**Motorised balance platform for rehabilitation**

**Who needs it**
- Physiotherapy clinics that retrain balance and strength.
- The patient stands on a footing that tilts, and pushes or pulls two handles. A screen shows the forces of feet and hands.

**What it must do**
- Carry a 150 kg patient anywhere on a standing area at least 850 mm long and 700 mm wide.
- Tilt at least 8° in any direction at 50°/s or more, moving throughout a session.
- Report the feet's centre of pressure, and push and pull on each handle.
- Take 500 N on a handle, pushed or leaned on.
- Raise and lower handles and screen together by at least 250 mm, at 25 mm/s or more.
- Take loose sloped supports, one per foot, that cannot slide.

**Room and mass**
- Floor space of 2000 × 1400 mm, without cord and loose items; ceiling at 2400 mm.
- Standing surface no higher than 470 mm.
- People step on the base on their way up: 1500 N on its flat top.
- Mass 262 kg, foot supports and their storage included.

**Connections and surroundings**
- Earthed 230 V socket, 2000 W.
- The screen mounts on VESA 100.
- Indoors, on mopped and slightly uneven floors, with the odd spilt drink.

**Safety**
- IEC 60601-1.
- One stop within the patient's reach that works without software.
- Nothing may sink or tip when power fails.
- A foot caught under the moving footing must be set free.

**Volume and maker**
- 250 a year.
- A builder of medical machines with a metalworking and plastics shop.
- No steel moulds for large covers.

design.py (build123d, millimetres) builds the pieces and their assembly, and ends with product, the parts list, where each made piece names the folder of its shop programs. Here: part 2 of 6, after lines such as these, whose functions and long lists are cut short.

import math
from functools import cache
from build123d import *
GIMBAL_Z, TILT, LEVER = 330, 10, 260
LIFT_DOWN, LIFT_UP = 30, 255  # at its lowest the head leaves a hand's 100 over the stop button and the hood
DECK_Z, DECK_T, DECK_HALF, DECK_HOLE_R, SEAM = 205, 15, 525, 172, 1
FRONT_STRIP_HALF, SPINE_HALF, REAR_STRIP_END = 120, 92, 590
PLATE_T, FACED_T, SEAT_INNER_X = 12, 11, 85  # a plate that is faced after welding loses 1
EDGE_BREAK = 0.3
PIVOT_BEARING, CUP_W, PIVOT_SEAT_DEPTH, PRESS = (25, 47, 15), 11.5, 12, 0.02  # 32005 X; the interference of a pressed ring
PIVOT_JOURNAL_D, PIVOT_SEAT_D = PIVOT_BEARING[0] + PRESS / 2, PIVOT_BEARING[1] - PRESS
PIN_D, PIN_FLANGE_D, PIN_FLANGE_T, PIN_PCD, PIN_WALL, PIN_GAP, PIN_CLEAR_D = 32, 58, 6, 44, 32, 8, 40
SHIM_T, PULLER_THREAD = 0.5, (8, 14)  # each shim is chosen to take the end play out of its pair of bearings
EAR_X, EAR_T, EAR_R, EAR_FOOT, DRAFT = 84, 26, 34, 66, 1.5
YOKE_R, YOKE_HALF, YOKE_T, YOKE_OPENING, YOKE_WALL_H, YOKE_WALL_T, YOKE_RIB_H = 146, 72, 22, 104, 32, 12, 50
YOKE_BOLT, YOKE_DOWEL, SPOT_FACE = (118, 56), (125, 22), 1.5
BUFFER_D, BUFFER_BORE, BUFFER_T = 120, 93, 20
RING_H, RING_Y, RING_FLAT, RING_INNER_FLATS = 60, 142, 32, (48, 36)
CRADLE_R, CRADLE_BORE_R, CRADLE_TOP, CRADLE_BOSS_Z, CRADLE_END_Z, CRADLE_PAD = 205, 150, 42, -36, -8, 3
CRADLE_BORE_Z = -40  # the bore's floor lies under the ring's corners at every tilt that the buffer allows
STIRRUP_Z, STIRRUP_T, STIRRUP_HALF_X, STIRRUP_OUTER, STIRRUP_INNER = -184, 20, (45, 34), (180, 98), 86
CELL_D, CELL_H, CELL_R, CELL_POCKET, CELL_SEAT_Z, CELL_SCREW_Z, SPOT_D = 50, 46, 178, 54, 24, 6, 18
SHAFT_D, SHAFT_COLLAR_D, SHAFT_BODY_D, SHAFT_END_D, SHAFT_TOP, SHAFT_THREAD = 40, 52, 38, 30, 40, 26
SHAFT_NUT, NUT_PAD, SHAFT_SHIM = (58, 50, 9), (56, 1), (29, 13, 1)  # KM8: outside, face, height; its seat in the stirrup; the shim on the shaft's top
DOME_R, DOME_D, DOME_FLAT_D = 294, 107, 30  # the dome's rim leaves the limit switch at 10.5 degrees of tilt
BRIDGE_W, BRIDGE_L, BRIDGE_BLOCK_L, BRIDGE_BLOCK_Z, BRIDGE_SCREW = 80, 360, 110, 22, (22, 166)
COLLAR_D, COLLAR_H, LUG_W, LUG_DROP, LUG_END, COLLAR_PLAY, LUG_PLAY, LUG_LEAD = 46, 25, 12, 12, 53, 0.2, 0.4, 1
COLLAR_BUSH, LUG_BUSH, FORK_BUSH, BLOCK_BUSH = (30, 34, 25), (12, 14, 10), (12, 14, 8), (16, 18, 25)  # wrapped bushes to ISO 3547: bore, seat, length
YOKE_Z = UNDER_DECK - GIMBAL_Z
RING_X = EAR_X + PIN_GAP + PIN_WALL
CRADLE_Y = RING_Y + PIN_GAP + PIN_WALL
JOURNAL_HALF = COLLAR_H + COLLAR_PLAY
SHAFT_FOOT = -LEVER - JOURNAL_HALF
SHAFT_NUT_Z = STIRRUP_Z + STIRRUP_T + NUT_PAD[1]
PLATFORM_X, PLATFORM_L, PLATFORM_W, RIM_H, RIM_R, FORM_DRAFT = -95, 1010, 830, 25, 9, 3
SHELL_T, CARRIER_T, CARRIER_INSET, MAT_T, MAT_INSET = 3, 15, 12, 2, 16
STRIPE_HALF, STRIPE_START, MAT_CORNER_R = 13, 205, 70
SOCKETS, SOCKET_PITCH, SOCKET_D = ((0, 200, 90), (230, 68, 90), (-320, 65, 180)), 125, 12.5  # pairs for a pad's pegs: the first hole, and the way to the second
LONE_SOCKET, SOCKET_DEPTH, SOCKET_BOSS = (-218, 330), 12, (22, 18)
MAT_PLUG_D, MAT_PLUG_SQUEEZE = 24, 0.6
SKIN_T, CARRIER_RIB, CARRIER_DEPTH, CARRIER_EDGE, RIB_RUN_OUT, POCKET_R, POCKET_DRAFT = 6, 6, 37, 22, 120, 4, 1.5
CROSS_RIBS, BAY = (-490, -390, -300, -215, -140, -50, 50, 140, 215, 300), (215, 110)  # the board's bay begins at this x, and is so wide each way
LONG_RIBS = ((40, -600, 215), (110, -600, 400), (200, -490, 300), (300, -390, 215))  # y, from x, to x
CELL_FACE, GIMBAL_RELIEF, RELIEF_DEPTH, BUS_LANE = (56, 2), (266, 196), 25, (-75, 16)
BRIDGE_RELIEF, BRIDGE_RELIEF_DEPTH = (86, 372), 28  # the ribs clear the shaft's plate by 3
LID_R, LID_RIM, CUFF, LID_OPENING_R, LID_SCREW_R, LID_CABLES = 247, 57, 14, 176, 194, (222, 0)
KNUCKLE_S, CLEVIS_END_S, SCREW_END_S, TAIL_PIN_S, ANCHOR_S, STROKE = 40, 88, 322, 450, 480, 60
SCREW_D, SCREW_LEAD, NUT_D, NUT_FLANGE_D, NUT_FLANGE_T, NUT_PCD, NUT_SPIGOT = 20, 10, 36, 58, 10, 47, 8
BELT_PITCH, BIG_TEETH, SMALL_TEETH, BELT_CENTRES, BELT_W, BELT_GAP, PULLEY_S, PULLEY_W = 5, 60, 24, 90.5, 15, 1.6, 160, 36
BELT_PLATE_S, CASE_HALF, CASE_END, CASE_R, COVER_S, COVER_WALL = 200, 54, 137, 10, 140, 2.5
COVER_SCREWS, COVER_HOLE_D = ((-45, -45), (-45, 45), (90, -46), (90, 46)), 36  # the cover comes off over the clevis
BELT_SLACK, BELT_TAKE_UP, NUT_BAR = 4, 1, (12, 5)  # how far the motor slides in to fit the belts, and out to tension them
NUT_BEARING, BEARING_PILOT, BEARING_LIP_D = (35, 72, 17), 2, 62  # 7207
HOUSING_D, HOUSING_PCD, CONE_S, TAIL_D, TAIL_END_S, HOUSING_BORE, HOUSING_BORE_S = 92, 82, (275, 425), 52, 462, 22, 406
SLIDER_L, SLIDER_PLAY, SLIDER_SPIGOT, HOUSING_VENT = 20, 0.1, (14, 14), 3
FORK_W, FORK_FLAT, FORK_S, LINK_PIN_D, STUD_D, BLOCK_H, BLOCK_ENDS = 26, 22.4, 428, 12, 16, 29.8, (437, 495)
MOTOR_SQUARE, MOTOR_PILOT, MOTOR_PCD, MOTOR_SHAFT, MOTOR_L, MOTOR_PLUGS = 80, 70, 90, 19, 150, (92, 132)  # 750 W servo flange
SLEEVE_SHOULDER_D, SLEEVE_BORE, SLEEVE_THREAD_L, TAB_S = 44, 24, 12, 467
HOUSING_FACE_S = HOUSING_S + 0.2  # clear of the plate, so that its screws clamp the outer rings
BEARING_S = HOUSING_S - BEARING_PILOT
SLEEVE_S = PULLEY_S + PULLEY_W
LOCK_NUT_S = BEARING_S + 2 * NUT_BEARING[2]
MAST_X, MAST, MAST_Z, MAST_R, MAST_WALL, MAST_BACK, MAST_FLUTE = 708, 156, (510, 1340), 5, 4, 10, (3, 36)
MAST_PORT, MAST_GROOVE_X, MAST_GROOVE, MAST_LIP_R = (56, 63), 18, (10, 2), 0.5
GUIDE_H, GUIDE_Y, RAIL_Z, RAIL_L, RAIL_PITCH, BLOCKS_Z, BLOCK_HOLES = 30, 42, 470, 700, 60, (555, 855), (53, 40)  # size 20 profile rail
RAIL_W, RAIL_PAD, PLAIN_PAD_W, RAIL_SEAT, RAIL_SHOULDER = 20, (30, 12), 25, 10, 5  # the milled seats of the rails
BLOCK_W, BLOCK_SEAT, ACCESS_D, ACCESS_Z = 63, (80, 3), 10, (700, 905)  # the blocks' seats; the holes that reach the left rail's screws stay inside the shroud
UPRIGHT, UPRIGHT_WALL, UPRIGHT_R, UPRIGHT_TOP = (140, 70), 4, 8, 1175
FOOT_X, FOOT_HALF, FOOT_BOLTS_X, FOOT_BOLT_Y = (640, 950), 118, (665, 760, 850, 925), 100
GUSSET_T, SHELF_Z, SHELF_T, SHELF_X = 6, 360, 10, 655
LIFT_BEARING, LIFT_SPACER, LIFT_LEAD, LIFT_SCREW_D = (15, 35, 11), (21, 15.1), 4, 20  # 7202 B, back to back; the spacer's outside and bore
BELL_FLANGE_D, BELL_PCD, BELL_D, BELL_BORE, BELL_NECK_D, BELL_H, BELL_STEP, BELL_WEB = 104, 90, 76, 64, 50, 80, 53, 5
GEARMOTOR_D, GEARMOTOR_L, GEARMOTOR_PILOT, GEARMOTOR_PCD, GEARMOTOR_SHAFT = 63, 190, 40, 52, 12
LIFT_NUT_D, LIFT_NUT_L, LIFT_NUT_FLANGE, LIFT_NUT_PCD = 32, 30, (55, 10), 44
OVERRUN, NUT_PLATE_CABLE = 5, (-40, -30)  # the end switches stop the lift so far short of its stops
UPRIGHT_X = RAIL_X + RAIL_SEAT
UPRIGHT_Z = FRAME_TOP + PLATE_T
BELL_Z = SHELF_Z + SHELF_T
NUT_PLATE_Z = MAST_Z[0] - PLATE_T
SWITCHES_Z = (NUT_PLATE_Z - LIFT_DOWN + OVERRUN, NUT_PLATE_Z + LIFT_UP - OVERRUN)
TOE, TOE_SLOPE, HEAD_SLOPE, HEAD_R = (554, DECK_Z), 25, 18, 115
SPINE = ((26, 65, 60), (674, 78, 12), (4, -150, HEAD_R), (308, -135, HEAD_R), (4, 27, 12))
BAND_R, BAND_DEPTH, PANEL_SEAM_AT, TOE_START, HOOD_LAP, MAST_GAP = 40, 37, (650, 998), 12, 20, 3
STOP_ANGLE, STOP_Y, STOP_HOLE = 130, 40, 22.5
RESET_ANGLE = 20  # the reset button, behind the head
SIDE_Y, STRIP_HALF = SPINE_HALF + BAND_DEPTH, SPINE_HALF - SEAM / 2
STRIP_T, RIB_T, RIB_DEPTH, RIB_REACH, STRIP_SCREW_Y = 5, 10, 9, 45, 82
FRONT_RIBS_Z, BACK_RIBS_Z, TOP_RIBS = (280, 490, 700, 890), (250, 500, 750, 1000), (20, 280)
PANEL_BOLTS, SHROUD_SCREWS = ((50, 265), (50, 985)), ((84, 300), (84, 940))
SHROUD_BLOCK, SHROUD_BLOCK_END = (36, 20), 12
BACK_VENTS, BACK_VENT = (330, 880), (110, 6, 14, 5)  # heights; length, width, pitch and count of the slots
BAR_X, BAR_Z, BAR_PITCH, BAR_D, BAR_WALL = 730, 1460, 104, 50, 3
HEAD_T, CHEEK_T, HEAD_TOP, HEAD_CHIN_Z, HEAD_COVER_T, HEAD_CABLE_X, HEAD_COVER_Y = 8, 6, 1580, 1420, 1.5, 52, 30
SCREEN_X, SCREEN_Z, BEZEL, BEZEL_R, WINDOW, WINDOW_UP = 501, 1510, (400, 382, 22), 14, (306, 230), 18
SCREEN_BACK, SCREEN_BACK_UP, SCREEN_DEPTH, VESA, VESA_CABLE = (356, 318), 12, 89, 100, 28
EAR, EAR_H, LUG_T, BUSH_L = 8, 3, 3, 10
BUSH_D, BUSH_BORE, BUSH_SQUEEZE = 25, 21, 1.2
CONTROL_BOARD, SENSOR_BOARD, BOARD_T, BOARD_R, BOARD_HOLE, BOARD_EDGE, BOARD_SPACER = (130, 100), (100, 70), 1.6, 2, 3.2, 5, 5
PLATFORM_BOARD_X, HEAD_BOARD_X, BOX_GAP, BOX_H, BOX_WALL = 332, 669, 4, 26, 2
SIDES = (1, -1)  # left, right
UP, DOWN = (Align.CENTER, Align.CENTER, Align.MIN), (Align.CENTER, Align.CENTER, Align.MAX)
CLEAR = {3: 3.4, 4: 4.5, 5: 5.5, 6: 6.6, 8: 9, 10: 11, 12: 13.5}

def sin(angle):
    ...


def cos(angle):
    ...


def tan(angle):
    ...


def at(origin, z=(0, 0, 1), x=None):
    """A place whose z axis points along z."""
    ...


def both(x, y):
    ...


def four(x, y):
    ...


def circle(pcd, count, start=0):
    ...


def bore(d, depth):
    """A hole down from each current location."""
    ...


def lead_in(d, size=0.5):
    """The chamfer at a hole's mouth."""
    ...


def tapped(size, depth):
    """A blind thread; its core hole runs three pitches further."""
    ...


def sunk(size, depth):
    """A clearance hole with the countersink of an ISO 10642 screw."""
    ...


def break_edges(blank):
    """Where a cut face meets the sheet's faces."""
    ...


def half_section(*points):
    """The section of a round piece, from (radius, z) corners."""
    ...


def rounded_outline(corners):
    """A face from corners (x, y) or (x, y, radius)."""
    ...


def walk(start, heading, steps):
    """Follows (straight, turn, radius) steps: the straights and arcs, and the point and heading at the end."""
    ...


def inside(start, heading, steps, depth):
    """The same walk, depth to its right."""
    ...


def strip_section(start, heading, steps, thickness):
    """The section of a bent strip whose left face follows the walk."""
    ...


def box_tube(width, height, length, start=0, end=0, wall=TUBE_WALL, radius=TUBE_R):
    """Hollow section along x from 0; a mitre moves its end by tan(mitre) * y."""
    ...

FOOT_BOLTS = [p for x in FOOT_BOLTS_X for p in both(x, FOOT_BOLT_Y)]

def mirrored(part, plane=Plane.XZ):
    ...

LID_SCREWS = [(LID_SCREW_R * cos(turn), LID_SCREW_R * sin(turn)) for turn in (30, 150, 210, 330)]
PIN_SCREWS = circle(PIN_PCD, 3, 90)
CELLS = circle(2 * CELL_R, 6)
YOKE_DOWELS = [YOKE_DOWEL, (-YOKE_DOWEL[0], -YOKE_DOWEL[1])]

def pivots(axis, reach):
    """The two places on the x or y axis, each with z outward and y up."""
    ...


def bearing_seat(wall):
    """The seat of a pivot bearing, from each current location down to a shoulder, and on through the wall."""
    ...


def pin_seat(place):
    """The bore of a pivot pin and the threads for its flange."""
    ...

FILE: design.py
def yoke_casting(stock=0):
    """The yoke as cast, with stock under its base."""
    top, lean = YOKE_Z + YOKE_T, tan(DRAFT)
    with BuildPart() as casting:
        with BuildSketch(Plane.XY.offset(YOKE_Z - stock)) as base:
            Circle(YOKE_R + stock * lean)
            Rectangle(3 * YOKE_R, 2 * (YOKE_HALF + stock * lean), mode=Mode.INTERSECT)
            fillet(base.vertices(), 14 + stock * lean)
        extrude(amount=YOKE_T + stock, taper=DRAFT)
        with BuildPart() as ears:
            with BuildSketch(Plane.YZ):
                slant = math.degrees(math.atan2(EAR_FOOT, -top) - math.asin(EAR_R / math.hypot(EAR_FOOT, top)))
                Circle(EAR_R)
                Polygon((-EAR_FOOT, top), (EAR_FOOT, top), (EAR_R * cos(slant), EAR_R * sin(slant)), (-EAR_R * cos(slant), EAR_R * sin(slant)), align=None)
            extrude(amount=2 * EAR_X, both=True)
            with BuildSketch(Plane.XZ):
                Polygon(*[(side * (EAR_X - z * lean), z) for side, z in ((-1, top), (1, top), (1, 2 * EAR_R), (-1, 2 * EAR_R))], align=None)
                floor, inner = top + YOKE_WALL_H, EAR_X - EAR_T
                add(rounded_outline([(-inner - floor * lean, floor, 25), (inner + floor * lean, floor, 25), (inner + 3 * EAR_R * lean, 3 * EAR_R),
                                     (-inner - 3 * EAR_R * lean, 3 * EAR_R)]), mode=Mode.SUBTRACT)
            extrude(amount=2 * EAR_FOOT, both=True, mode=Mode.INTERSECT)
        with BuildPart():  # a rib from each ear to the end of the base
            with BuildSketch(Plane.XZ):
                for side in SIDES:
                    add(rounded_outline([(side * EAR_X, top), (side * (YOKE_R - 8), top), (side * EAR_X, top + YOKE_RIB_H)][::side]))
            extrude(amount=YOKE_WALL_T, both=True)
            with BuildSketch(Plane.YZ.offset(-YOKE_R)):
                with Locations((0, top)):
                    Trapezoid(YOKE_WALL_T + 2, YOKE_RIB_H, 90 - DRAFT, align=(Align.CENTER, Align.MIN))
            extrude(amount=2 * YOKE_R, mode=Mode.INTERSECT)
        with Locations((0, 0, YOKE_Z - stock)):
            rise = YOKE_T + YOKE_WALL_H + 30 + stock
            Cone(YOKE_OPENING / 2 - stock * lean, YOKE_OPENING / 2 + (rise - stock) * lean, rise, align=UP, mode=Mode.SUBTRACT)
        fillet(casting.faces().filter_by(Plane.XY).filter_by_position(Axis.Z, top - 1, top + 1)[0].inner_wires()[0].edges(), 3)
    return casting.part


def make_yoke():
    """Bridges the seat plates; the ring rolls on the bearings in its ears, and the shaft swings in its opening."""
    with BuildPart() as yoke:
        add(yoke_casting())
        with Locations(*pivots("x", EAR_X)):
            bearing_seat(EAR_T + 3)
        with Locations(*pivots("x", EAR_X + 2)):
            bore(PIVOT_BEARING[1] + 3, 2)
        with Locations(*[(x, y, YOKE_Z + YOKE_T) for x, y in four(*YOKE_BOLT)]):
            bore(CLEAR[10], YOKE_T)
            bore(SPOT_D, SPOT_FACE)
        with Locations(at((0, 0, YOKE_Z), (0, 0, -1))):
            bore(BUFFER_D, BUFFER_T)
        with Locations(*[at((x, y, YOKE_Z), (0, 0, -1)) for x, y in YOKE_DOWELS]):
            bore(8, YOKE_T)
            lead_in(8)
    return yoke.part


def ring_outline(stock=0):
    """Eight sides outside and inside, with stock on the four flats."""
    inner_x, inner_y = RING_X - PIN_WALL, RING_Y - PIN_WALL
    quarter = lambda a, b, r: [(*a, r), (*b, r), (-b[0], b[1], r), (-a[0], a[1], r), (-a[0], -a[1], r), (-b[0], -b[1], r), (b[0], -b[1], r), (a[0], -a[1], r)]
    slope = (RING_Y - RING_FLAT) / (RING_X - RING_FLAT)
    with BuildSketch() as outline:
        add(rounded_outline([c[:2] for c in quarter((RING_X + stock, RING_FLAT - stock * slope), (RING_FLAT - stock / slope, RING_Y + stock), 0)]))
        add(rounded_outline(quarter((inner_x, RING_INNER_FLATS[0]), (RING_INNER_FLATS[1], inner_y), 15)), mode=Mode.SUBTRACT)
    return outline.sketch


def make_ring():
    with BuildPart() as ring:
        extrude(ring_outline(), RING_H / 2, both=True)
        for place in pivots("x", RING_X):
            pin_seat(place)
        with Locations(*pivots("y", RING_Y)):
            bearing_seat(PIN_WALL)
    return ring.part


def cradle_block(stock=0):
    """The outside of the cradle, rim and stirrup, with stock on top and under the stirrup."""
    lean, flat, top, bottom = tan(DRAFT), CRADLE_Y + CRADLE_PAD, CRADLE_TOP + stock, STIRRUP_Z - stock
    with BuildPart() as block:
        with BuildSketch(Plane.XY.offset(top)):
            Circle(CRADLE_R + stock * lean)
            Rectangle(3 * CRADLE_R, 2 * (flat + top * lean), mode=Mode.INTERSECT)
        extrude(amount=-(top - CRADLE_BOSS_Z), taper=DRAFT)
        with BuildSketch(Plane.XZ):
            boss, end = STIRRUP_HALF_X[0], CRADLE_R + 5
            Polygon((-end, top), (-end, CRADLE_END_Z), (-boss, CRADLE_BOSS_Z), (boss, CRADLE_BOSS_Z), (end, CRADLE_END_Z), (end, top), align=None)
        extrude(amount=CRADLE_R, both=True, mode=Mode.INTERSECT)
        beyond = stock / (CRADLE_BOSS_Z - STIRRUP_Z)
        with BuildSketch(Plane.XY.offset(CRADLE_BOSS_Z)):
            RectangleRounded(2 * STIRRUP_HALF_X[0], 2 * STIRRUP_OUTER[0], 6)
        with BuildSketch(Plane.XY.offset(bottom)):
            RectangleRounded(*(2 * (b + (b - a) * beyond) for a, b in (STIRRUP_HALF_X, STIRRUP_OUTER)), 6)
        loft(ruled=True)
    return block.part


def cradle_room(past=1, stock=0):
    """The bore and the stirrup's window, which one sand core forms; it leaves a pad, with stock, for the shaft's nut."""
    with BuildPart() as room:
        with Locations((0, 0, CRADLE_BORE_Z)):
            Cylinder(CRADLE_BORE_R, CRADLE_TOP - CRADLE_BORE_Z + past, align=UP)
        floor = STIRRUP_Z + STIRRUP_T
        window = rounded_outline([(-CRADLE_BORE_R + 8, CRADLE_BOSS_Z), (-STIRRUP_INNER, floor, 15), (STIRRUP_INNER, floor, 15), (CRADLE_BORE_R - 8, CRADLE_BOSS_Z)])
        extrude(Plane.YZ * window, STIRRUP_HALF_X[0] + past, both=True)
        with Locations((0, 0, floor)):
            rise = NUT_PAD[1] + stock
            Cone(NUT_PAD[0] / 2 + NUT_PAD[1], NUT_PAD[0] / 2 - stock, rise, align=UP, mode=Mode.SUBTRACT)
    return room.part


def cell_pockets():
    with BuildSketch() as pockets:
        with PolarLocations(CELL_R + 20, 6):
            SlotCenterToCenter(40, CELL_POCKET)
    return pockets.sketch


def make_cradle():
    """Pitches on the ring. Six load cells stand in its pockets, and its stirrup holds the shaft below the yoke."""
    with BuildPart() as cradle:
        add(cradle_block())
        add(cradle_room(), mode=Mode.SUBTRACT)
        extrude(Pos(0, 0, CELL_SEAT_Z) * cell_pockets(), CRADLE_TOP, mode=Mode.SUBTRACT)
        with Locations(*[(x, y, CELL_SEAT_Z) for x, y in CELLS]):
            bore(CLEAR[10], CELL_SEAT_Z)
        with Locations(*[(x, y, CELL_SCREW_Z) for x, y in CELLS]):
            bore(SPOT_D, -2 * CRADLE_BOSS_Z)
        with Locations(*[(x, y, CRADLE_TOP) for x, y in four(*BRIDGE_SCREW)]):
            tapped(8, 16)
        with Locations(*[(x, y, CRADLE_TOP) for x, y in LID_SCREWS]):
            tapped(4, 9)
        with Locations(*pivots("y", CRADLE_Y + 2 * CRADLE_PAD)):
            bore(PIN_FLANGE_D + 4, 2 * CRADLE_PAD)
        for place in pivots("y", CRADLE_Y):
            pin_seat(place)
        with Locations(at((0, 0, STIRRUP_Z), (0, 0, -1))):
            bore(SHAFT_D, SHAFT_NUT_Z - STIRRUP_Z)
            lead_in(SHAFT_D)
    return cradle.part


def pivot_pin_profile():
    seat, body, flange = PIVOT_JOURNAL_D / 2, PIN_D / 2 - 0.01, PIN_FLANGE_D / 2
    shoulder = PIVOT_BEARING[2] - PIVOT_SEAT_DEPTH - PIN_WALL - PIN_GAP - SHIM_T
    tip = shoulder - PIVOT_BEARING[2]
    return [(0, tip), (seat - 1, tip), (seat, tip + 1), (seat, shoulder), (body - 0.5, shoulder), (body, shoulder + 0.5), (body, 0), (flange, 0),
            (flange, PIN_FLANGE_T - 0.5), (flange - 0.5, PIN_FLANGE_T), (0, PIN_FLANGE_T)]


def make_pivot_pin():
    """Its shoulder presses a bearing's cone into the cup; the thread in its flange takes a puller."""
    with BuildPart() as pin:
        revolve(half_section(*pivot_pin_profile()), Axis.Z)
        with Locations(*[(x, y, PIN_FLANGE_T) for x, y in PIN_SCREWS]):
            sunk(6, PIN_FLANGE_T)
        with Locations((0, 0, PIN_FLANGE_T)):
            tapped(*PULLER_THREAD)
    return pin.part


def make_pin_shim():
    with BuildPart() as shim:
        with BuildSketch():
            Circle(PIN_FLANGE_D / 2)
            Circle(PIN_D / 2 + 0.3, mode=Mode.SUBTRACT)
            with Locations(*PIN_SCREWS):
                Circle(CLEAR[6] / 2, mode=Mode.SUBTRACT)
        extrude(amount=SHIM_T)
    return shim.part


def shaft_profile():
    end, seat, body, collar = SHAFT_END_D / 2 - 0.03, SHAFT_D / 2 - 0.01, SHAFT_BODY_D / 2, SHAFT_COLLAR_D / 2
    step, thread, neck = -LEVER + JOURNAL_HALF, SHAFT_NUT_Z + SHAFT_NUT[2] + 2, BRIDGE_BLOCK_Z - 2
    return [(0, SHAFT_FOOT), (end - 1, SHAFT_FOOT), (end, SHAFT_FOOT + 1), (end, step), (collar - 4, step), (collar, step + 4), (collar, STIRRUP_Z), (seat, STIRRUP_Z),
            (seat, thread), (body, thread + 1), (body, neck - 1), (body - 1, neck), (end, neck), (end, SHAFT_TOP - 1), (end - 1, SHAFT_TOP), (0, SHAFT_TOP)]


def make_shaft():
    """The lever that both actuators push. A KM8 nut on its M40 x 1.5 thread clamps the stirrup to its collar with 30 kN, which holds 12 kN of side load."""
    with BuildPart() as shaft:
        revolve(half_section(*shaft_profile()), Axis.Z)
        with Locations((0, 0, SHAFT_TOP), at((0, 0, SHAFT_FOOT), (0, 0, -1))):
            tapped(12, SHAFT_THREAD)
    return shaft.part


def make_shaft_shim():
    """It is chosen to fill the gap over the shaft, so that the top screw clamps a solid stack and bends neither plate nor stirrup."""
    return flat_ring(*SHAFT_SHIM)


def dome_point(d):
    """Where the dome's face has that diameter."""
    return d / 2, -math.sqrt(DOME_R ** 2 - (d / 2) ** 2)


def make_tilt_dome():
    """Keeps the collars on the shaft. Its face is a sphere about the gimbal's centre, which the limit switch sees at every allowed tilt, and at no other."""
    flat, rim = dome_point(DOME_FLAT_D), dome_point(DOME_D)
    with BuildPart() as dome:
        with BuildSketch(Plane.XZ):
            with BuildLine():
                Polyline(rim, (rim[0], SHAFT_FOOT), (0, SHAFT_FOOT), (0, flat[1]), flat)
                RadiusArc(rim, flat, DOME_R)
            make_face()
        revolve(axis=Axis.Z)
        with Locations(at((0, 0, flat[1]), (0, 0, -1))):
            sunk(12, SHAFT_FOOT - flat[1])
    return dome.part


def make_shaft_plate():
    with BuildPart() as plate:
        with Locations((0, 0, CRADLE_TOP)):
            Box(BRIDGE_W, BRIDGE_L, PLATE_T, align=UP)
            Box(BRIDGE_W, BRIDGE_BLOCK_L, CRADLE_TOP - BRIDGE_BLOCK_Z, align=DOWN)
        with Locations(at((0, 0, BRIDGE_BLOCK_Z), (0, 0, -1))):
            bore(SHAFT_END_D, SHAFT_TOP + SHAFT_SHIM[2] - BRIDGE_BLOCK_Z)
            lead_in(SHAFT_END_D)
            bore(CLEAR[12], 3 * PLATE_T)
        with Locations(*[(x, y, CRADLE_TOP + PLATE_T) for x, y in four(*BRIDGE_SCREW)]):
            sunk(8, PLATE_T)
    return plate.part


def flat_ring(outer, inner, thickness):
    with BuildPart() as ring:
        Cylinder(outer / 2, thickness, align=UP)
        Cylinder(inner / 2, thickness, align=UP, mode=Mode.SUBTRACT)
    return ring.part


def make_tilt_buffer():
    """Hard rubber, 95 Shore A. The shaft meets it at 11 degrees, past the limit switch; it takes the 50 J of coasting by 13.5, and metal meets at 14.6."""
    return flat_ring(BUFFER_D - 0.4, BUFFER_BORE, BUFFER_T)


def collar_outline():
    with BuildSketch() as outline:
        Circle(COLLAR_D / 2)
        Rectangle(LUG_END, LUG_W - LUG_PLAY, align=(Align.MIN, Align.CENTER))
        fillet([v for v in outline.vertices() if 0 < v.X < LUG_END - 1 and abs(v.Y) > 1], 6)
    return outline.sketch


LUG_START = COLLAR_D / 2 + 2


def make_rod_collar():
    """Turns on the shaft. Its lug hangs to the rod's level, so that two collars, one upside down, bring both rods to one height."""
    with BuildPart() as collar:
        extrude(Pos(0, 0, -LUG_DROP) * collar_outline(), COLLAR_H + LUG_DROP + COLLAR_PLAY / 2)
        chamfer(collar.edges().group_by(Axis.Z)[0] + collar.edges().group_by(Axis.Z)[-1], LUG_LEAD)
        with Locations((LUG_START, 0, COLLAR_PLAY / 2)):
            Box(2 * COLLAR_D, 2 * COLLAR_D, 2 * LUG_DROP, align=(Align.MAX, Align.CENTER, Align.MAX), mode=Mode.SUBTRACT)
        with Locations((0, 0, COLLAR_H + COLLAR_PLAY / 2)):
            bore(COLLAR_BUSH[1], COLLAR_H)
            lead_in(COLLAR_BUSH[1])
        with Locations(at((KNUCKLE_S, LUG_W, 0), (0, 1, 0))):
            bore(LUG_BUSH[1], 2 * LUG_W)
    return collar.part


# ======================================================================== platform
SOCKET_POINTS = [p for x, y, way in SOCKETS for step in (0, SOCKET_PITCH) for p in both(x + step * cos(way), y + step * sin(way))] + both(*LONE_SOCKET)


def board_holes(board):
    return four(board[0] / 2 - BOARD_EDGE, board[1] / 2 - BOARD_EDGE)


BOX = (SENSOR_BOARD[0] + 2 * (BOX_GAP + BOX_WALL), SENSOR_BOARD[1] + 2 * (BOX_GAP + BOX_WALL))
BOX_EARS = [(side * (BOX[0] / 2 + EAR), 0) for side in (1, -1)]


def oval(inset):
    with BuildSketch() as outline:
        with Locations((PLATFORM_X, 0)):
            SlotOverall(PLATFORM_L - 2 * inset, PLATFORM_W - 2 * inset)
    return outline.sketch


def carrier_pockets():
    """The mouths of the pockets between the ribs."""
    with BuildSketch() as pockets:
        add(oval(CARRIER_INSET + CARRIER_RIB))
        with BuildSketch(mode=Mode.SUBTRACT):
            with Locations(*[(x, 0) for x in CROSS_RIBS]):
                Rectangle(CARRIER_RIB, PLATFORM_W)
            with Locations((BAY[0] + CARRIER_RIB, 0)):
                Rectangle(PLATFORM_L, 2 * BAY[1], align=(Align.MIN, Align.CENTER), mode=Mode.SUBTRACT)
            for y, start, end in LONG_RIBS:
                with Locations(*both((start + end) / 2, y)):
                    Rectangle(end - start, CARRIER_RIB)
    return pockets.sketch


def cast_pocket(mouth, foot, floor):
    """The sand that forms one pocket, with draft and rounded corners."""
    with BuildPart() as pocket:
        with BuildSketch(Plane.XY.offset(foot)) as outline:
            add(mouth)
            offset(amount=-POCKET_R, kind=Kind.INTERSECTION)
            offset(amount=POCKET_R)
        extrude(amount=floor - foot, taper=POCKET_DRAFT)
        fillet(pocket.edges().group_by(Axis.Z)[-1], 3)
    return pocket.part


@cache
def carrier_casting():
    """Its standing face lies at CARRIER_T and the cells' faces at 0; the ribs run out toward the rim, and are lower over the gimbal."""
    foot, skin = CARRIER_T - CARRIER_DEPTH, CARRIER_T - SKIN_T
    with BuildPart() as casting:
        for z, inset in ((CARRIER_T, 0), (CARRIER_T - CARRIER_EDGE, CARRIER_EDGE * tan(POCKET_DRAFT)), (foot, RIB_RUN_OUT)):
            with BuildSketch(Plane.XY.offset(z)):
                add(oval(CARRIER_INSET + inset))
        loft(ruled=True)
        add([cast_pocket(mouth, foot, -CELL_FACE[1] if any(mouth.is_inside(cell) for cell in CELLS) else skin) for mouth in carrier_pockets().faces()],
            mode=Mode.SUBTRACT)
        with BuildSketch(Plane.XY.offset(foot)):
            Rectangle(*BRIDGE_RELIEF)
        extrude(amount=CARRIER_DEPTH - BRIDGE_RELIEF_DEPTH, taper=POCKET_DRAFT, mode=Mode.SUBTRACT)
        with BuildSketch(Plane.XY.offset(foot)):
            Rectangle(*GIMBAL_RELIEF)
            with Locations((0, BUS_LANE[0])):
                Rectangle(BAY[0] + CARRIER_RIB, BUS_LANE[1], align=(Align.MIN, Align.CENTER))
            with Locations(LID_CABLES):
                Circle(BUSH_D)
        extrude(amount=CARRIER_DEPTH - RELIEF_DEPTH, taper=POCKET_DRAFT, mode=Mode.SUBTRACT)
        with Locations(*[(x, y, CARRIER_T) for x, y in SOCKET_POINTS]):
            Cone(SOCKET_BOSS[0] / 2, SOCKET_BOSS[0] / 2 + SOCKET_BOSS[1] * tan(POCKET_DRAFT), SOCKET_BOSS[1], align=DOWN)
    return casting.part


def make_carrier():
    """The force plate: it stands on six load cells, each of which has a channel of its own."""
    with BuildPart() as carrier:
        add(carrier_casting())
        with Locations(*CELLS):
            bore(*CELL_FACE)
        with Locations(*[(x, y, CARRIER_T) for x, y in CELLS]):
            sunk(10, CARRIER_T)
        with Locations(*[(x, y, CARRIER_T) for x, y in SOCKET_POINTS]):
            bore(SOCKET_D, SOCKET_DEPTH)
        for points, size in ((board_holes(SENSOR_BOARD), 3), (BOX_EARS, 4)):
            with Locations(*[(PLATFORM_BOARD_X + y, x, CARRIER_T) for x, y in points]):
                bore(size, SKIN_T)
    return carrier.part


def platform_body(inset, past=0):
    """From the rim at z = 0 up to the standing face."""
    with BuildPart() as body:
        extrude(Pos(0, 0, -past) * oval(inset - past * tan(FORM_DRAFT)), RIM_H - inset + past, taper=FORM_DRAFT)
        fillet(body.edges().group_by(Axis.Z)[-1], RIM_R - inset)
    return body.part


def make_platform_cover():
    with BuildPart() as cover:
        add(platform_body(0))
        add(platform_body(SHELL_T, 1), mode=Mode.SUBTRACT)
        with Locations(*[(x, y, RIM_H) for x, y in CELLS]):
            bore(MAT_PLUG_D, SHELL_T)
        with Locations(*[(x, y, RIM_H) for x, y in SOCKET_POINTS]):
            bore(SOCKET_D, SHELL_T)
    return cover.part


def make_mat():
    """Two foot zones that join in the middle; the cover shows between them."""
    with BuildPart() as mat:
        with BuildSketch() as outline:
            add(oval(MAT_INSET))
            with Locations(*[(side * (STRIPE_START + PLATFORM_W / 2), 0) for side in (1, -1)]):
                SlotOverall(PLATFORM_W, 2 * STRIPE_HALF, mode=Mode.SUBTRACT)
            fillet([v for v in outline.vertices() if abs(v.Y) < 2 * STRIPE_HALF and abs(v.X) > STRIPE_START + 3 * STRIPE_HALF], MAT_CORNER_R)
            with Locations(*SOCKET_POINTS):
                Circle(SOCKET_D / 2, mode=Mode.SUBTRACT)
            with Locations(*CELLS):
                Circle(MAT_PLUG_D / 2, mode=Mode.SUBTRACT)
        extrude(amount=MAT_T)
    return mat.part


def make_mat_plug():
    with BuildPart() as plug:
        Cylinder((MAT_PLUG_D + MAT_PLUG_SQUEEZE) / 2, SHELL_T + MAT_T, align=UP)
    return plug.part


def make_board_box():
    """Covers the platform's amplifier board; the leads enter by the notches in its long sides."""
    with BuildPart() as box:
        with BuildSketch():
            RectangleRounded(*BOX, 6)
        extrude(amount=BOX_H)
        fillet(box.edges().group_by(Axis.Z)[-1], 4)
        with BuildSketch():
            SlotCenterToCenter(2 * BOX_EARS[0][0], 2 * EAR)
        extrude(amount=EAR_H)
        with BuildSketch():
            RectangleRounded(BOX[0] - 2 * BOX_WALL, BOX[1] - 2 * BOX_WALL, 6 - BOX_WALL)
        extrude(amount=BOX_H - BOX_WALL, mode=Mode.SUBTRACT)
        Box(BOX[0] - 20, 2 * BOX[1], 18, align=UP, mode=Mode.SUBTRACT)
        with Locations(*[(x, y, EAR_H) for x, y in BOX_EARS]):
            bore(CLEAR[4], EAR_H)
    return box.part


# ======================================================================== actuator
NUT_SCREWS = circle(NUT_PCD, 6)
HOUSING_SCREWS = circle(HOUSING_PCD, 4, 45)
MOTOR_SCREWS = [(BELT_CENTRES + x, y) for x, y in circle(MOTOR_PCD, 4, 45)]


def housing_outside():
    r, tail = HOUSING_D / 2, TAIL_D / 2
    return [(r - 0.5, HOUSING_FACE_S), (r, HOUSING_FACE_S + 0.5), (r, CONE_S[0]), (tail, CONE_S[1]), (tail, TAIL_END_S - 2), (tail - 2, TAIL_END_S), (0, TAIL_END_S)]


def housing_inside():
    seat, lip, floor = NUT_BEARING[1] / 2, BEARING_LIP_D / 2, LOCK_NUT_S + SLEEVE_THREAD_L + 4
    return [(seat + 0.5, HOUSING_FACE_S), (seat, HOUSING_FACE_S + 0.5), (seat, LOCK_NUT_S), (lip, LOCK_NUT_S), (lip, floor), (HOUSING_BORE / 2 + 1, floor),
            (HOUSING_BORE / 2, floor + 1)]


def fork_gaps():
    """The slot between the prongs and the flats outside them; y runs along the actuator."""
    with BuildSketch() as gaps:
        with Locations((0, FORK_S), *[(side * (FORK_FLAT + FORK_W / 2), FORK_S - 8) for side in SIDES]):
            RectangleRounded(FORK_W, 100, 7, align=(Align.CENTER, Align.MIN))
    return gaps.sketch


def make_actuator_housing():
    """Holds the nut's bearings; the screw's slider runs in the vented bore of its conical tail, which ends in a fork."""
    with BuildPart() as housing:
        revolve(half_section(*housing_outside(), (0, HOUSING_BORE_S), (HOUSING_BORE / 2, HOUSING_BORE_S), *housing_inside()[::-1]), Axis.Z)
        extrude(Plane.XZ * fork_gaps(), TAIL_D, both=True, mode=Mode.SUBTRACT)
        with Locations(at((TAIL_D / 2, 0, TAIL_PIN_S), (1, 0, 0))):
            bore(FORK_BUSH[1], TAIL_D)
        with Locations(at((-HOUSING_D / 2, 0, HOUSING_BORE_S - HOUSING_VENT), (-1, 0, 0))):
            bore(HOUSING_VENT, HOUSING_D / 2)
        with Locations(*[at((x, y, HOUSING_FACE_S), (0, 0, -1)) for x, y in HOUSING_SCREWS]):
            tapped(5, 15)
    return housing.part


def slider_profile():
    r = (HOUSING_BORE - SLIDER_PLAY) / 2
    return [(r - 1, 0), (r, 1), (r, SLIDER_L - 1), (r - 1, SLIDER_L)]


def make_screw_slider():
    """Caps the screw's tail and guides it in the housing, so that the ball nut takes no bending."""
    with BuildPart() as slider:
        revolve(half_section((0, 0), *slider_profile(), (0, SLIDER_L)), Axis.Z)
        with Locations(at((0, 0, 0), (0, 0, -1))):
            bore(*SLIDER_SPIGOT)
        with Locations((0, 0, SLIDER_L)):
            sunk(6, SLIDER_L)
    return slider.part


def case_outline(inset=0):
    with BuildSketch() as outline:
        with Locations(((CASE_END - CASE_HALF) / 2, 0)):
            RectangleRounded(CASE_END + CASE_HALF - 2 * inset, 2 * (CASE_HALF - inset), CASE_R - inset)
    return outline.sketch


def motor_slots(points, width):
    with BuildSketch() as slots:
        with Locations(*[(x + (BELT_TAKE_UP - BELT_SLACK) / 2, y) for x, y in points]):
            SlotCenterToCenter(BELT_SLACK + BELT_TAKE_UP, width)
    return slots.sketch


def make_belt_plate():
    """Keeps the bearings in the housing; the motor slides in its slots to tension the belts."""
    with BuildPart() as plate:
        extrude(case_outline(), PLATE_T)
        extrude(motor_slots([(BELT_CENTRES, 0)], MOTOR_PILOT + 0.2), PLATE_T, mode=Mode.SUBTRACT)
        extrude(motor_slots(MOTOR_SCREWS, CLEAR[6]), PLATE_T, mode=Mode.SUBTRACT)
        with Locations((0, 0, PLATE_T)):
            bore(BEARING_LIP_D, PLATE_T)
            bore(NUT_BEARING[1], BEARING_PILOT)
            lead_in(NUT_BEARING[1])
        with Locations(*[(x, y, PLATE_T) for x, y in COVER_SCREWS]):
            bore(4, PLATE_T)
        with Locations(*[at((x, y, 0), (0, 0, -1)) for x, y in HOUSING_SCREWS]):
            sunk(5, PLATE_T)
    return plate.part


def make_motor_nut_bar():
    """Lies under the belts and takes two of the motor's screws, which are driven from the motor's side."""
    pitch = MOTOR_PCD * cos(45)
    with BuildPart() as bar:
        with BuildSketch():
            SlotCenterToCenter(pitch, NUT_BAR[0])
            with GridLocations(pitch, 0, 2, 1):
                Circle(3, mode=Mode.SUBTRACT)
        extrude(amount=NUT_BAR[1])
    return bar.part


def make_belt_cover():
    depth = BELT_PLATE_S - COVER_S
    with BuildPart() as cover:
        extrude(case_outline(), depth)
        fillet(cover.edges().group_by(Axis.Z)[0], 3)
        extrude(Pos(0, 0, COVER_WALL) * case_outline(COVER_WALL), depth, mode=Mode.SUBTRACT)
        with Locations(*COVER_SCREWS):
            Cylinder(6.5, depth, align=UP)
        with Locations(*[(x, y, depth) for x, y in COVER_SCREWS]):
            bore(CLEAR[4], depth)
        with Locations(*[at((x, y, 0), (0, 0, -1)) for x, y in COVER_SCREWS]):
            bore(8, depth - 12)
        Cylinder(COVER_HOLE_D / 2, 4 * COVER_WALL, mode=Mode.SUBTRACT)
    return cover.part


def sleeve_outside():
    flange, shoulder, journal, end = NUT_FLANGE_D / 2, SLEEVE_SHOULDER_D / 2, NUT_BEARING[0] / 2, LOCK_NUT_S + SLEEVE_THREAD_L
    return [(flange - 0.5, SLEEVE_S), (flange, SLEEVE_S + 0.5), (flange, SLEEVE_S + NUT_FLANGE_T), (shoulder - 2, SLEEVE_S + NUT_FLANGE_T),
            (shoulder - 2, BEARING_S),
            (journal, BEARING_S), (journal, LOCK_NUT_S - 2), (journal - 1.2, LOCK_NUT_S - 2), (journal - 1.2, LOCK_NUT_S + 1), (journal, LOCK_NUT_S + 1),
            (journal, end - 1), (journal - 1, end)]


def sleeve_inside():
    floor = SLEEVE_S + NUT_SPIGOT + 0.5
    return [(NUT_D / 2 + 0.5, SLEEVE_S), (NUT_D / 2, SLEEVE_S + 0.5), (NUT_D / 2, floor), (SLEEVE_BORE / 2, floor), (SLEEVE_BORE / 2, LOCK_NUT_S + SLEEVE_THREAD_L)]


def make_nut_sleeve():
    """Carries the ball nut and the large pulley in the bearings; its thread is M35 x 1.5, for a KM7 nut."""
    with BuildPart() as sleeve:
        revolve(half_section(*sleeve_outside(), *sleeve_inside()[::-1]), Axis.Z)
        with Locations(*[(x, y, SLEEVE_S + NUT_FLANGE_T) for x, y in NUT_SCREWS]):
            bore(6, NUT_FLANGE_T)
    return sleeve.part


def make_cardan_block():
    """Swings on the anchor's shoulder screw at the origin; the housing's fork nods on the bolt that a set screw locks in its cross hole."""
    with BuildPart() as block:
        with BuildSketch():
            with Locations(((BLOCK_ENDS[0] + BLOCK_ENDS[1]) / 2 - ANCHOR_S, 0)):
                RectangleRounded(BLOCK_ENDS[1] - BLOCK_ENDS[0], FORK_W - 0.1, 6)
        extrude(amount=BLOCK_H / 2, both=True)
        with Locations((0, 0, BLOCK_H / 2)):
            bore(BLOCK_BUSH[1], BLOCK_H)
            lead_in(BLOCK_BUSH[1])
        with Locations((TAIL_PIN_S - ANCHOR_S, 0, BLOCK_H / 2)):
            bore(6, BLOCK_H / 2)
        with Locations(at((TAIL_PIN_S - ANCHOR_S, FORK_W, 0), (0, 1, 0))):
            bore(LINK_PIN_D, 2 * FORK_W)
    return block.part


# ======================================================================== column frame and lift
RAIL_HOLES_Z = [RAIL_Z + 20 + k * RAIL_PITCH for k in range(RAIL_L // RAIL_PITCH + 1)]
MAST_PORTS = four(*MAST_PORT)
BLOCK_SCREWS = [(side * GUIDE_Y + y, block + z) for block in BLOCKS_Z for side in (1, -1) for y, z in four(BLOCK_HOLES[0] / 2, BLOCK_HOLES[1] / 2)]
BELL_SCREWS, GEARMOTOR_SCREWS, LIFT_NUT_SCREWS = circle(BELL_PCD, 4, 45), circle(GEARMOTOR_PCD, 4, 45), circle(LIFT_NUT_PCD, 4)
COUPLING_Z = (SHELF_Z + 16, SHELF_Z + 48)

def make_column_foot():
    with BuildPart() as foot:
        with BuildSketch():
            with Locations((sum(FOOT_X) / 2, 0)):
                RectangleRounded(FOOT_X[1] - FOOT_X[0], 2 * FOOT_HALF, 12)
            with Locations((MAST_X + 15, 0)):
                RectangleRounded(110, 100, 15, mode=Mode.SUBTRACT)
            with Locations((UPRIGHT_X + UPRIGHT[1] / 2, 0)):
                RectangleRounded(UPRIGHT[1] - 24, UPRIGHT[0] - 24, 15, mode=Mode.SUBTRACT)
            with Locations(*FOOT_BOLTS):
                Circle(CLEAR[12] / 2, mode=Mode.SUBTRACT)
        extrude(amount=PLATE_T)
        break_edges(foot.part)
    return foot.part


def make_upright():
    """Along x from its foot; the rails' pads lie on its +z face and the control panel on its -z face."""
    half = UPRIGHT[1] / 2
    with BuildPart() as upright:
        add(box_tube(*UPRIGHT, UPRIGHT_TOP - UPRIGHT_Z, wall=UPRIGHT_WALL, radius=UPRIGHT_R))
        with Locations(*[(*p, half) for z in RAIL_HOLES_Z for p in both(z - UPRIGHT_Z, GUIDE_Y)]):
            bore(5, UPRIGHT_WALL)
        with Locations(*[(z - UPRIGHT_Z, 0, half) for z in SWITCHES_Z]):
            bore(12, UPRIGHT_WALL)
        with Locations(*[at((*p, -half), (0, 0, -1)) for y, z in PANEL_BOLTS for p in both(z - UPRIGHT_Z, y)]):
            bore(5, UPRIGHT_WALL)
    return upright.part


def make_rail_pad():
    """Along x from the rail's foot, on its centre line. It is milled after welding, to a seat and a shoulder for the right rail, which sets the lift's line."""
    edge = -RAIL_W / 2 - RAIL_SHOULDER
    with BuildPart() as pad:
        with Locations((0, edge, 0)):
            Box(RAIL_L, *RAIL_PAD, align=Align.MIN)
        with Locations((0, -RAIL_W / 2, RAIL_SEAT)):
            Box(RAIL_L, *RAIL_PAD, align=Align.MIN, mode=Mode.SUBTRACT)
        with Locations(*[(z - RAIL_Z, 0, RAIL_SEAT) for z in RAIL_HOLES_Z]):
            bore(5, RAIL_SEAT)
    return pad.part


def make_plain_pad():
    """It has no shoulder: the left rail floats on it until the mast's blocks have drawn it parallel to the right one."""
    with BuildPart() as pad:
        Box(RAIL_L, PLAIN_PAD_W, RAIL_SEAT, align=(Align.MIN, Align.CENTER, Align.MIN))
        with Locations(*[(z - RAIL_Z, 0, RAIL_SEAT) for z in RAIL_HOLES_Z]):
            bore(5, RAIL_SEAT)
    return pad.part


def make_gusset():
    """Braces the upright and carries the shelf; x as in the machine, y up."""
    with BuildPart() as gusset:
        extrude(rounded_outline([(SHELF_X + 5, UPRIGHT_Z), (UPRIGHT_X, UPRIGHT_Z), (UPRIGHT_X, SHELF_Z), (SHELF_X + 5, SHELF_Z)]), GUSSET_T)
        with BuildSketch():
            with Locations(((SHELF_X + UPRIGHT_X) / 2, (UPRIGHT_Z + SHELF_Z) / 2)):
                RectangleRounded(80, 180, 25)
        extrude(amount=GUSSET_T, mode=Mode.SUBTRACT)
    return gusset.part


def make_shelf():
    """Round the lift screw's axis."""
    with BuildPart() as shelf:
        half, front, back = UPRIGHT[0] / 2 - UPRIGHT_R, SHELF_X - MAST_X, UPRIGHT_X - MAST_X
        extrude(rounded_outline([(front, -half, 6), (back, -half), (back, half), (front, half, 6)]), SHELF_T)
        for points, d in (([(0, 0)], GEARMOTOR_PILOT + 0.5), (GEARMOTOR_SCREWS, CLEAR[5]), (BELL_SCREWS, 6)):
            with Locations(*[(x, y, SHELF_T) for x, y in points]):
                bore(d, SHELF_T)
    return shelf.part


def bell_outside():
    return [(BELL_FLANGE_D / 2, 0), (BELL_FLANGE_D / 2, 8), (BELL_D / 2, 8), (BELL_D / 2, BELL_STEP), (BELL_NECK_D / 2, BELL_STEP + 8),
            (BELL_NECK_D / 2, BELL_H - 1), (BELL_NECK_D / 2 - 1, BELL_H)]


def bell_inside():
    """From the flange up: the room for the coupling, then two bearing seats with a web between them."""
    seat, web, upper = (LIFT_BEARING[1] - PRESS) / 2, LIFT_BEARING[1] / 2 - 3, BELL_H - LIFT_BEARING[2]
    roof = upper - BELL_WEB - LIFT_BEARING[2] - 5
    return [(BELL_BORE / 2, 0), (BELL_BORE / 2, roof), (seat + 0.5, roof), (seat, roof + 0.5), (seat, upper - BELL_WEB), (web, upper - BELL_WEB), (web, upper),
            (seat, upper), (seat, BELL_H - 0.5), (seat + 0.5, BELL_H)]


BELL_WINDOW_D, BELL_WINDOW_Z = 16, 33


def make_lift_housing():
    with BuildPart() as bell:
        revolve(half_section(*bell_outside(), *bell_inside()[::-1]), Axis.Z)
        with Locations(*[(x, y, 8) for x, y in BELL_SCREWS]):
            bore(CLEAR[6], 8)
        with Locations(at((-BELL_D / 2, 0, BELL_WINDOW_Z), (-1, 0, 0))):  # for the key of the coupling's upper clamp
            bore(BELL_WINDOW_D, 12)
    return bell.part


LIFT_BUFFER_T = NUT_PLATE_Z - LIFT_NUT_FLANGE[1] - LIFT_DOWN - BELL_Z - BELL_H


def make_lift_buffer():
    return flat_ring(BELL_NECK_D, LIFT_SCREW_D + 6, LIFT_BUFFER_T)


def make_lift_spacer():
    """Between the bearings' inner rings, so that the lock nut clamps a solid stack; it is ground to the housing's web, for a light preload."""
    return flat_ring(*LIFT_SPACER, BELL_WEB)


def mast_section():
    """An extrusion with a back that is thick at the guide blocks' screws, two grooves a side and four screw ports."""
    with BuildSketch() as section:
        RectangleRounded(MAST, MAST, MAST_R)
        with Locations(((MAST_WALL - MAST_BACK) / 2, 0)):
            RectangleRounded(MAST - MAST_WALL - MAST_BACK, MAST - 2 * MAST_WALL - 2, 2, mode=Mode.SUBTRACT)
        with Locations(*both(MAST / 2 - MAST_BACK, GUIDE_Y)):
            RectangleRounded(2 * MAST_FLUTE[0], MAST_FLUTE[1], 2, mode=Mode.SUBTRACT)
        with Locations(*four(MAST_GROOVE_X, MAST / 2)):
            RectangleRounded(MAST_GROOVE[0], 2 * MAST_GROOVE[1], 1, mode=Mode.SUBTRACT)
        fillet([v for v in section.vertices() if abs(v.Y) > MAST / 2 - MAST_LIP_R and abs(v.X) < MAST_GROOVE_X + MAST_GROOVE[0]], MAST_LIP_R)
        for x, y in MAST_PORTS:
            with Locations((x, y)):
                Circle(8)
                Rectangle(16, MAST / 2 - abs(y) - 3, align=(Align.CENTER, Align.MIN if y > 0 else Align.MAX))
                Circle(3.4, mode=Mode.SUBTRACT)
    return section.sketch


def block_seats():
    """On the mast's back, x along it from its foot. The land between two seats is the shoulder that both blocks are pushed against."""
    width = MAST / 2
    with BuildSketch() as seats:
        with Locations(*[p for z in BLOCKS_Z for p in both(z - MAST_Z[0], GUIDE_Y - BLOCK_W / 2 + width / 2)]):
            RectangleRounded(BLOCK_SEAT[0], width, 7)
    return seats.sketch


def make_mast():
    length = MAST_Z[1] - MAST_Z[0]
    with BuildPart() as mast:
        extrude(mast_section(), length)
        chamfer(mast.faces().sort_by(Axis.Z)[-1].outer_wire().edges(), EDGE_BREAK)
        with Locations(*[place for x, y in MAST_PORTS for place in (Pos(x, y, length), at((x, y, 0), (0, 0, -1)))]):
            bore(8, 22)
        with Locations(*[at((MAST / 2, y, z - MAST_Z[0]), (1, 0, 0)) for y, z in BLOCK_SCREWS]):
            bore(5, MAST_BACK)
        extrude(Plane((MAST / 2, 0, 0), x_dir=(0, 0, 1), z_dir=(1, 0, 0)) * block_seats(), -BLOCK_SEAT[1], mode=Mode.SUBTRACT)
        with Locations(*[at((MAST / 2, GUIDE_Y, z - MAST_Z[0]), (1, 0, 0)) for z in ACCESS_Z]):
            bore(ACCESS_D, MAST)
    return mast.part


def make_nut_plate():
    with BuildPart() as plate:
        with BuildSketch():
            RectangleRounded(MAST, MAST, MAST_R)
        extrude(amount=PLATE_T)
        for points, d in (([(0, 0)], LIFT_NUT_D + 0.6), (LIFT_NUT_SCREWS, CLEAR[5]), (MAST_PORTS, CLEAR[8]), ([NUT_PLATE_CABLE], BUSH_D)):
            with Locations(*[(x, y, PLATE_T) for x, y in points]):
                bore(d, PLATE_T)
    return plate.part


# ======================================================================== column shroud
SPINE_EDGES, SPINE_END, _ = walk(TOE, TOE_SLOPE, SPINE)
NOSE_CENTRE = SPINE_EDGES[5].arc_center
FRONT_STRIP = ((SPINE[0][0] - TOE_START, *SPINE[0][1:]), (SPINE[1][0] - HOOD_LAP - SEAM, 0, 0))
FRONT_STRIP_START = (TOE[0] + TOE_START * cos(TOE_SLOPE), TOE[1] + TOE_START * sin(TOE_SLOPE))
HOOD = ((HOOD_LAP, *SPINE[1][1:]), *SPINE[2:], (HOOD_LAP, 0, 0))
HOOD_START = ((SPINE_EDGES[2] @ 1).X, (SPINE_EDGES[2] @ 1).Y - HOOD_LAP)
STOP_WAY = Vector(cos(STOP_ANGLE), 0, sin(STOP_ANGLE))
STOP_AT = Vector(NOSE_CENTRE.X, STOP_Y, NOSE_CENTRE.Y) + STOP_WAY * HEAD_R
CORD_STOP_AT = STOP_AT - Vector(0, 2 * STOP_Y, 0)
RESET_WAY = Vector(cos(RESET_ANGLE), 0, sin(RESET_ANGLE))
RESET_AT = Vector(SPINE_EDGES[7].arc_center.X, STOP_Y, SPINE_EDGES[7].arc_center.Y) + RESET_WAY * HEAD_R
SHROUD_Z, STRIP_X = DECK_Z + 0.2, (SPINE_EDGES[2] @ 0).X
# the mast's opening, along the hood's straight top from its start
OPENING = ((MAST_X - MAST / 2 - MAST_GAP - (SPINE_EDGES[6] @ 0).X) / cos(HEAD_SLOPE) - STRIP_T * tan(HEAD_SLOPE),
           (MAST_X + MAST / 2 + MAST_GAP - (SPINE_EDGES[6] @ 0).X) / cos(HEAD_SLOPE))


def on_spine(x, z, heading):
    """A place on the shroud's outline: x points inward, and y to the left."""
    return at((x, 0, z), (cos(heading), 0, sin(heading)), (sin(heading), 0, -cos(heading)))


FRONT_SEATS = [on_spine(STRIP_X, z, 90) for z in FRONT_RIBS_Z]
BACK_SEATS = [on_spine(SPINE_END.X, z, -90) for z in BACK_RIBS_Z]
HOOD_SEATS = [on_spine(STRIP_X, HOOD_START[1] + HOOD_LAP / 2, 90), *[on_spine(*tuple(SPINE_EDGES[6] @ (t / SPINE[3][0]))[:2], HEAD_SLOPE) for t in TOP_RIBS],
              on_spine(SPINE_END.X, SPINE_END.Y - HOOD_LAP / 2, -90)]


def strip_screws(seats):
    return [seat * at((0, side * STRIP_SCREW_Y, 0), (-1, 0, 0)) for side in SIDES for seat in seats]


def column_outline(inset):
    """The shroud seen from the side (y up), inset from its edge; it runs on below the deck."""
    run, low = 120, DECK_Z - 120
    steps = ((SPINE[0][0] + run, *SPINE[0][1:]), *SPINE[1:], (SPINE_END.Y - low, 0, 0))
    edges, end, _ = walk(*inside((TOE[0] - run * cos(TOE_SLOPE), TOE[1] - run * sin(TOE_SLOPE)), TOE_SLOPE, steps, inset))
    start = edges[0] @ 0
    return Face(Wire([*edges, Edge.make_line(end, (start.X, low)), Edge.make_line((start.X, low), start)]))


def band_body(inset, past=0):
    """The solid inside the right band: its rim lies at z = 0 and its flat side at BAND_DEPTH."""
    with BuildPart() as body:
        extrude(Pos(0, 0, BAND_DEPTH - inset) * column_outline(inset), 2 * BAND_R, dir=(0, 0, -1))
        fillet([e for e in body.edges().group_by(Axis.Z)[-1] if e.bounding_box().max.Y > DECK_Z], BAND_R - inset)
        split(bisect_by=Plane.XY.offset(-past))
        split(bisect_by=Plane((0, SHROUD_Z - past, BAND_DEPTH), z_dir=(0, 1, -tan(FORM_DRAFT) * bool(past))))
    return body.part


@cache
def make_right_band():
    with BuildPart() as band:
        add(band_body(0))
        add(band_body(SHELL_T, 1), mode=Mode.SUBTRACT)
    return band.part


def make_left_band():
    return mirrored(make_right_band(), Plane.XY)


def side_panel(keep):
    """The white side, on one side of the seam under the head."""
    seam = Plane((*PANEL_SEAM_AT, 0), z_dir=(-sin(HEAD_SLOPE), cos(HEAD_SLOPE), 0))
    with BuildPart() as panel:
        extrude(column_outline(BAND_R), SHELL_T, dir=(0, 0, 1))
        split(bisect_by=Plane((0, SHROUD_Z, 0), z_dir=(0, 1, 0)))
        split(bisect_by=seam.offset(SEAM if keep == Keep.TOP else -SEAM), keep=keep)
    return panel.part


def make_side_panel():
    return side_panel(Keep.BOTTOM)


def make_head_panel():
    return side_panel(Keep.TOP)


def make_front_strip():
    """The service cover of the lift."""
    with BuildPart() as strip:
        extrude(Plane.XZ * strip_section(FRONT_STRIP_START, TOE_SLOPE, FRONT_STRIP, STRIP_T), STRIP_HALF, both=True)
        with Locations(*strip_screws(FRONT_SEATS)):
            sunk(3, STRIP_T)
    return strip.part


def make_strip_rib():
    """Bonded into a band's corner; a strip lies on its face at x = 0, and y is as in the machine."""
    inner, outer, wall = STRIP_SCREW_Y - 8, SIDE_Y - SHELL_T - 0.1, SHELL_T - STRIP_T
    corners = [(wall, inner), (RIB_DEPTH, inner), (RIB_DEPTH, SPINE_HALF, 10), (RIB_REACH, outer - RIB_DEPTH), (RIB_REACH, outer),
               (wall, outer, BAND_R - SHELL_T + 0.3)]
    with BuildPart() as rib:
        extrude(rounded_outline(corners), RIB_T / 2, both=True)
        split(bisect_by=Plane.YZ)
        with Locations(at((0, STRIP_SCREW_Y, 0), (-1, 0, 0))):
            bore(4, RIB_DEPTH)
    return rib.part


def make_hood():
    """It stays round the mast when the two sides of the shroud are unscrewed from it and drawn off."""
    top = SPINE_EDGES[6] @ 0
    with BuildPart() as hood:
        extrude(Plane.XZ * strip_section(HOOD_START, 90, HOOD, STRIP_T), STRIP_HALF, both=True)
        with BuildSketch(Plane((top.X, 0, top.Y), x_dir=(cos(HEAD_SLOPE), 0, sin(HEAD_SLOPE)), z_dir=(-sin(HEAD_SLOPE), 0, cos(HEAD_SLOPE)))):
            with Locations((sum(OPENING) / 2, 0)):
                RectangleRounded(OPENING[1] - OPENING[0], MAST + 2 * MAST_GAP, MAST_R)
        extrude(amount=2 * STRIP_T, both=True, mode=Mode.SUBTRACT)
        with Locations(at(STOP_AT + STOP_WAY, STOP_WAY), at(CORD_STOP_AT + STOP_WAY, STOP_WAY), at(RESET_AT + RESET_WAY, RESET_WAY)):
            bore(STOP_HOLE, 2 * STRIP_T)
        with Locations(*strip_screws(HOOD_SEATS)):
            sunk(3, STRIP_T)
    return hood.part


def make_back_strip():
    """The service cover of the control panel; x across the machine, y up."""
    top = SPINE_END.Y - HOOD_LAP - SEAM
    with BuildPart() as strip:
        with BuildSketch():
            with Locations((0, (SHROUD_Z + top) / 2)):
                RectangleRounded(2 * STRIP_HALF, top - SHROUD_Z, 1)
            with Locations(*[(0, z) for z in BACK_VENTS]), GridLocations(0, BACK_VENT[2], 1, BACK_VENT[3]):
                SlotOverall(*BACK_VENT[:2], mode=Mode.SUBTRACT)
        extrude(amount=STRIP_T)
        with Locations(*[(side * STRIP_SCREW_Y, z, STRIP_T) for side in SIDES for z in BACK_RIBS_Z]):
            sunk(3, STRIP_T)
    return strip.part


def make_shroud_block():
    """Its +x end is bonded inside a band; a screw along z holds it to the control panel."""
    (width, height), reach = SHROUD_BLOCK, SIDE_Y - SHELL_T - SHROUD_SCREWS[0][0]
    with BuildPart() as block:
        with Locations((reach, 0)):
            Box(reach + SHROUD_BLOCK_END, width, height, align=(Align.MAX, Align.CENTER, Align.MIN))
        with Locations((0, 0, height)):
            bore(CLEAR[5], height)
    return block.part


# ======================================================================== head, arms and handles
SCREEN_BACK_X = SCREEN_X + SCREEN_DEPTH
HEAD_BACK_X = MAST_X + MAST / 2 - HEAD_COVER_T - 2.5  # the cover's screws pass the hood inside the mast's outline
BARS_Z = (BAR_Z + BAR_PITCH / 2, BAR_Z - BAR_PITCH / 2)
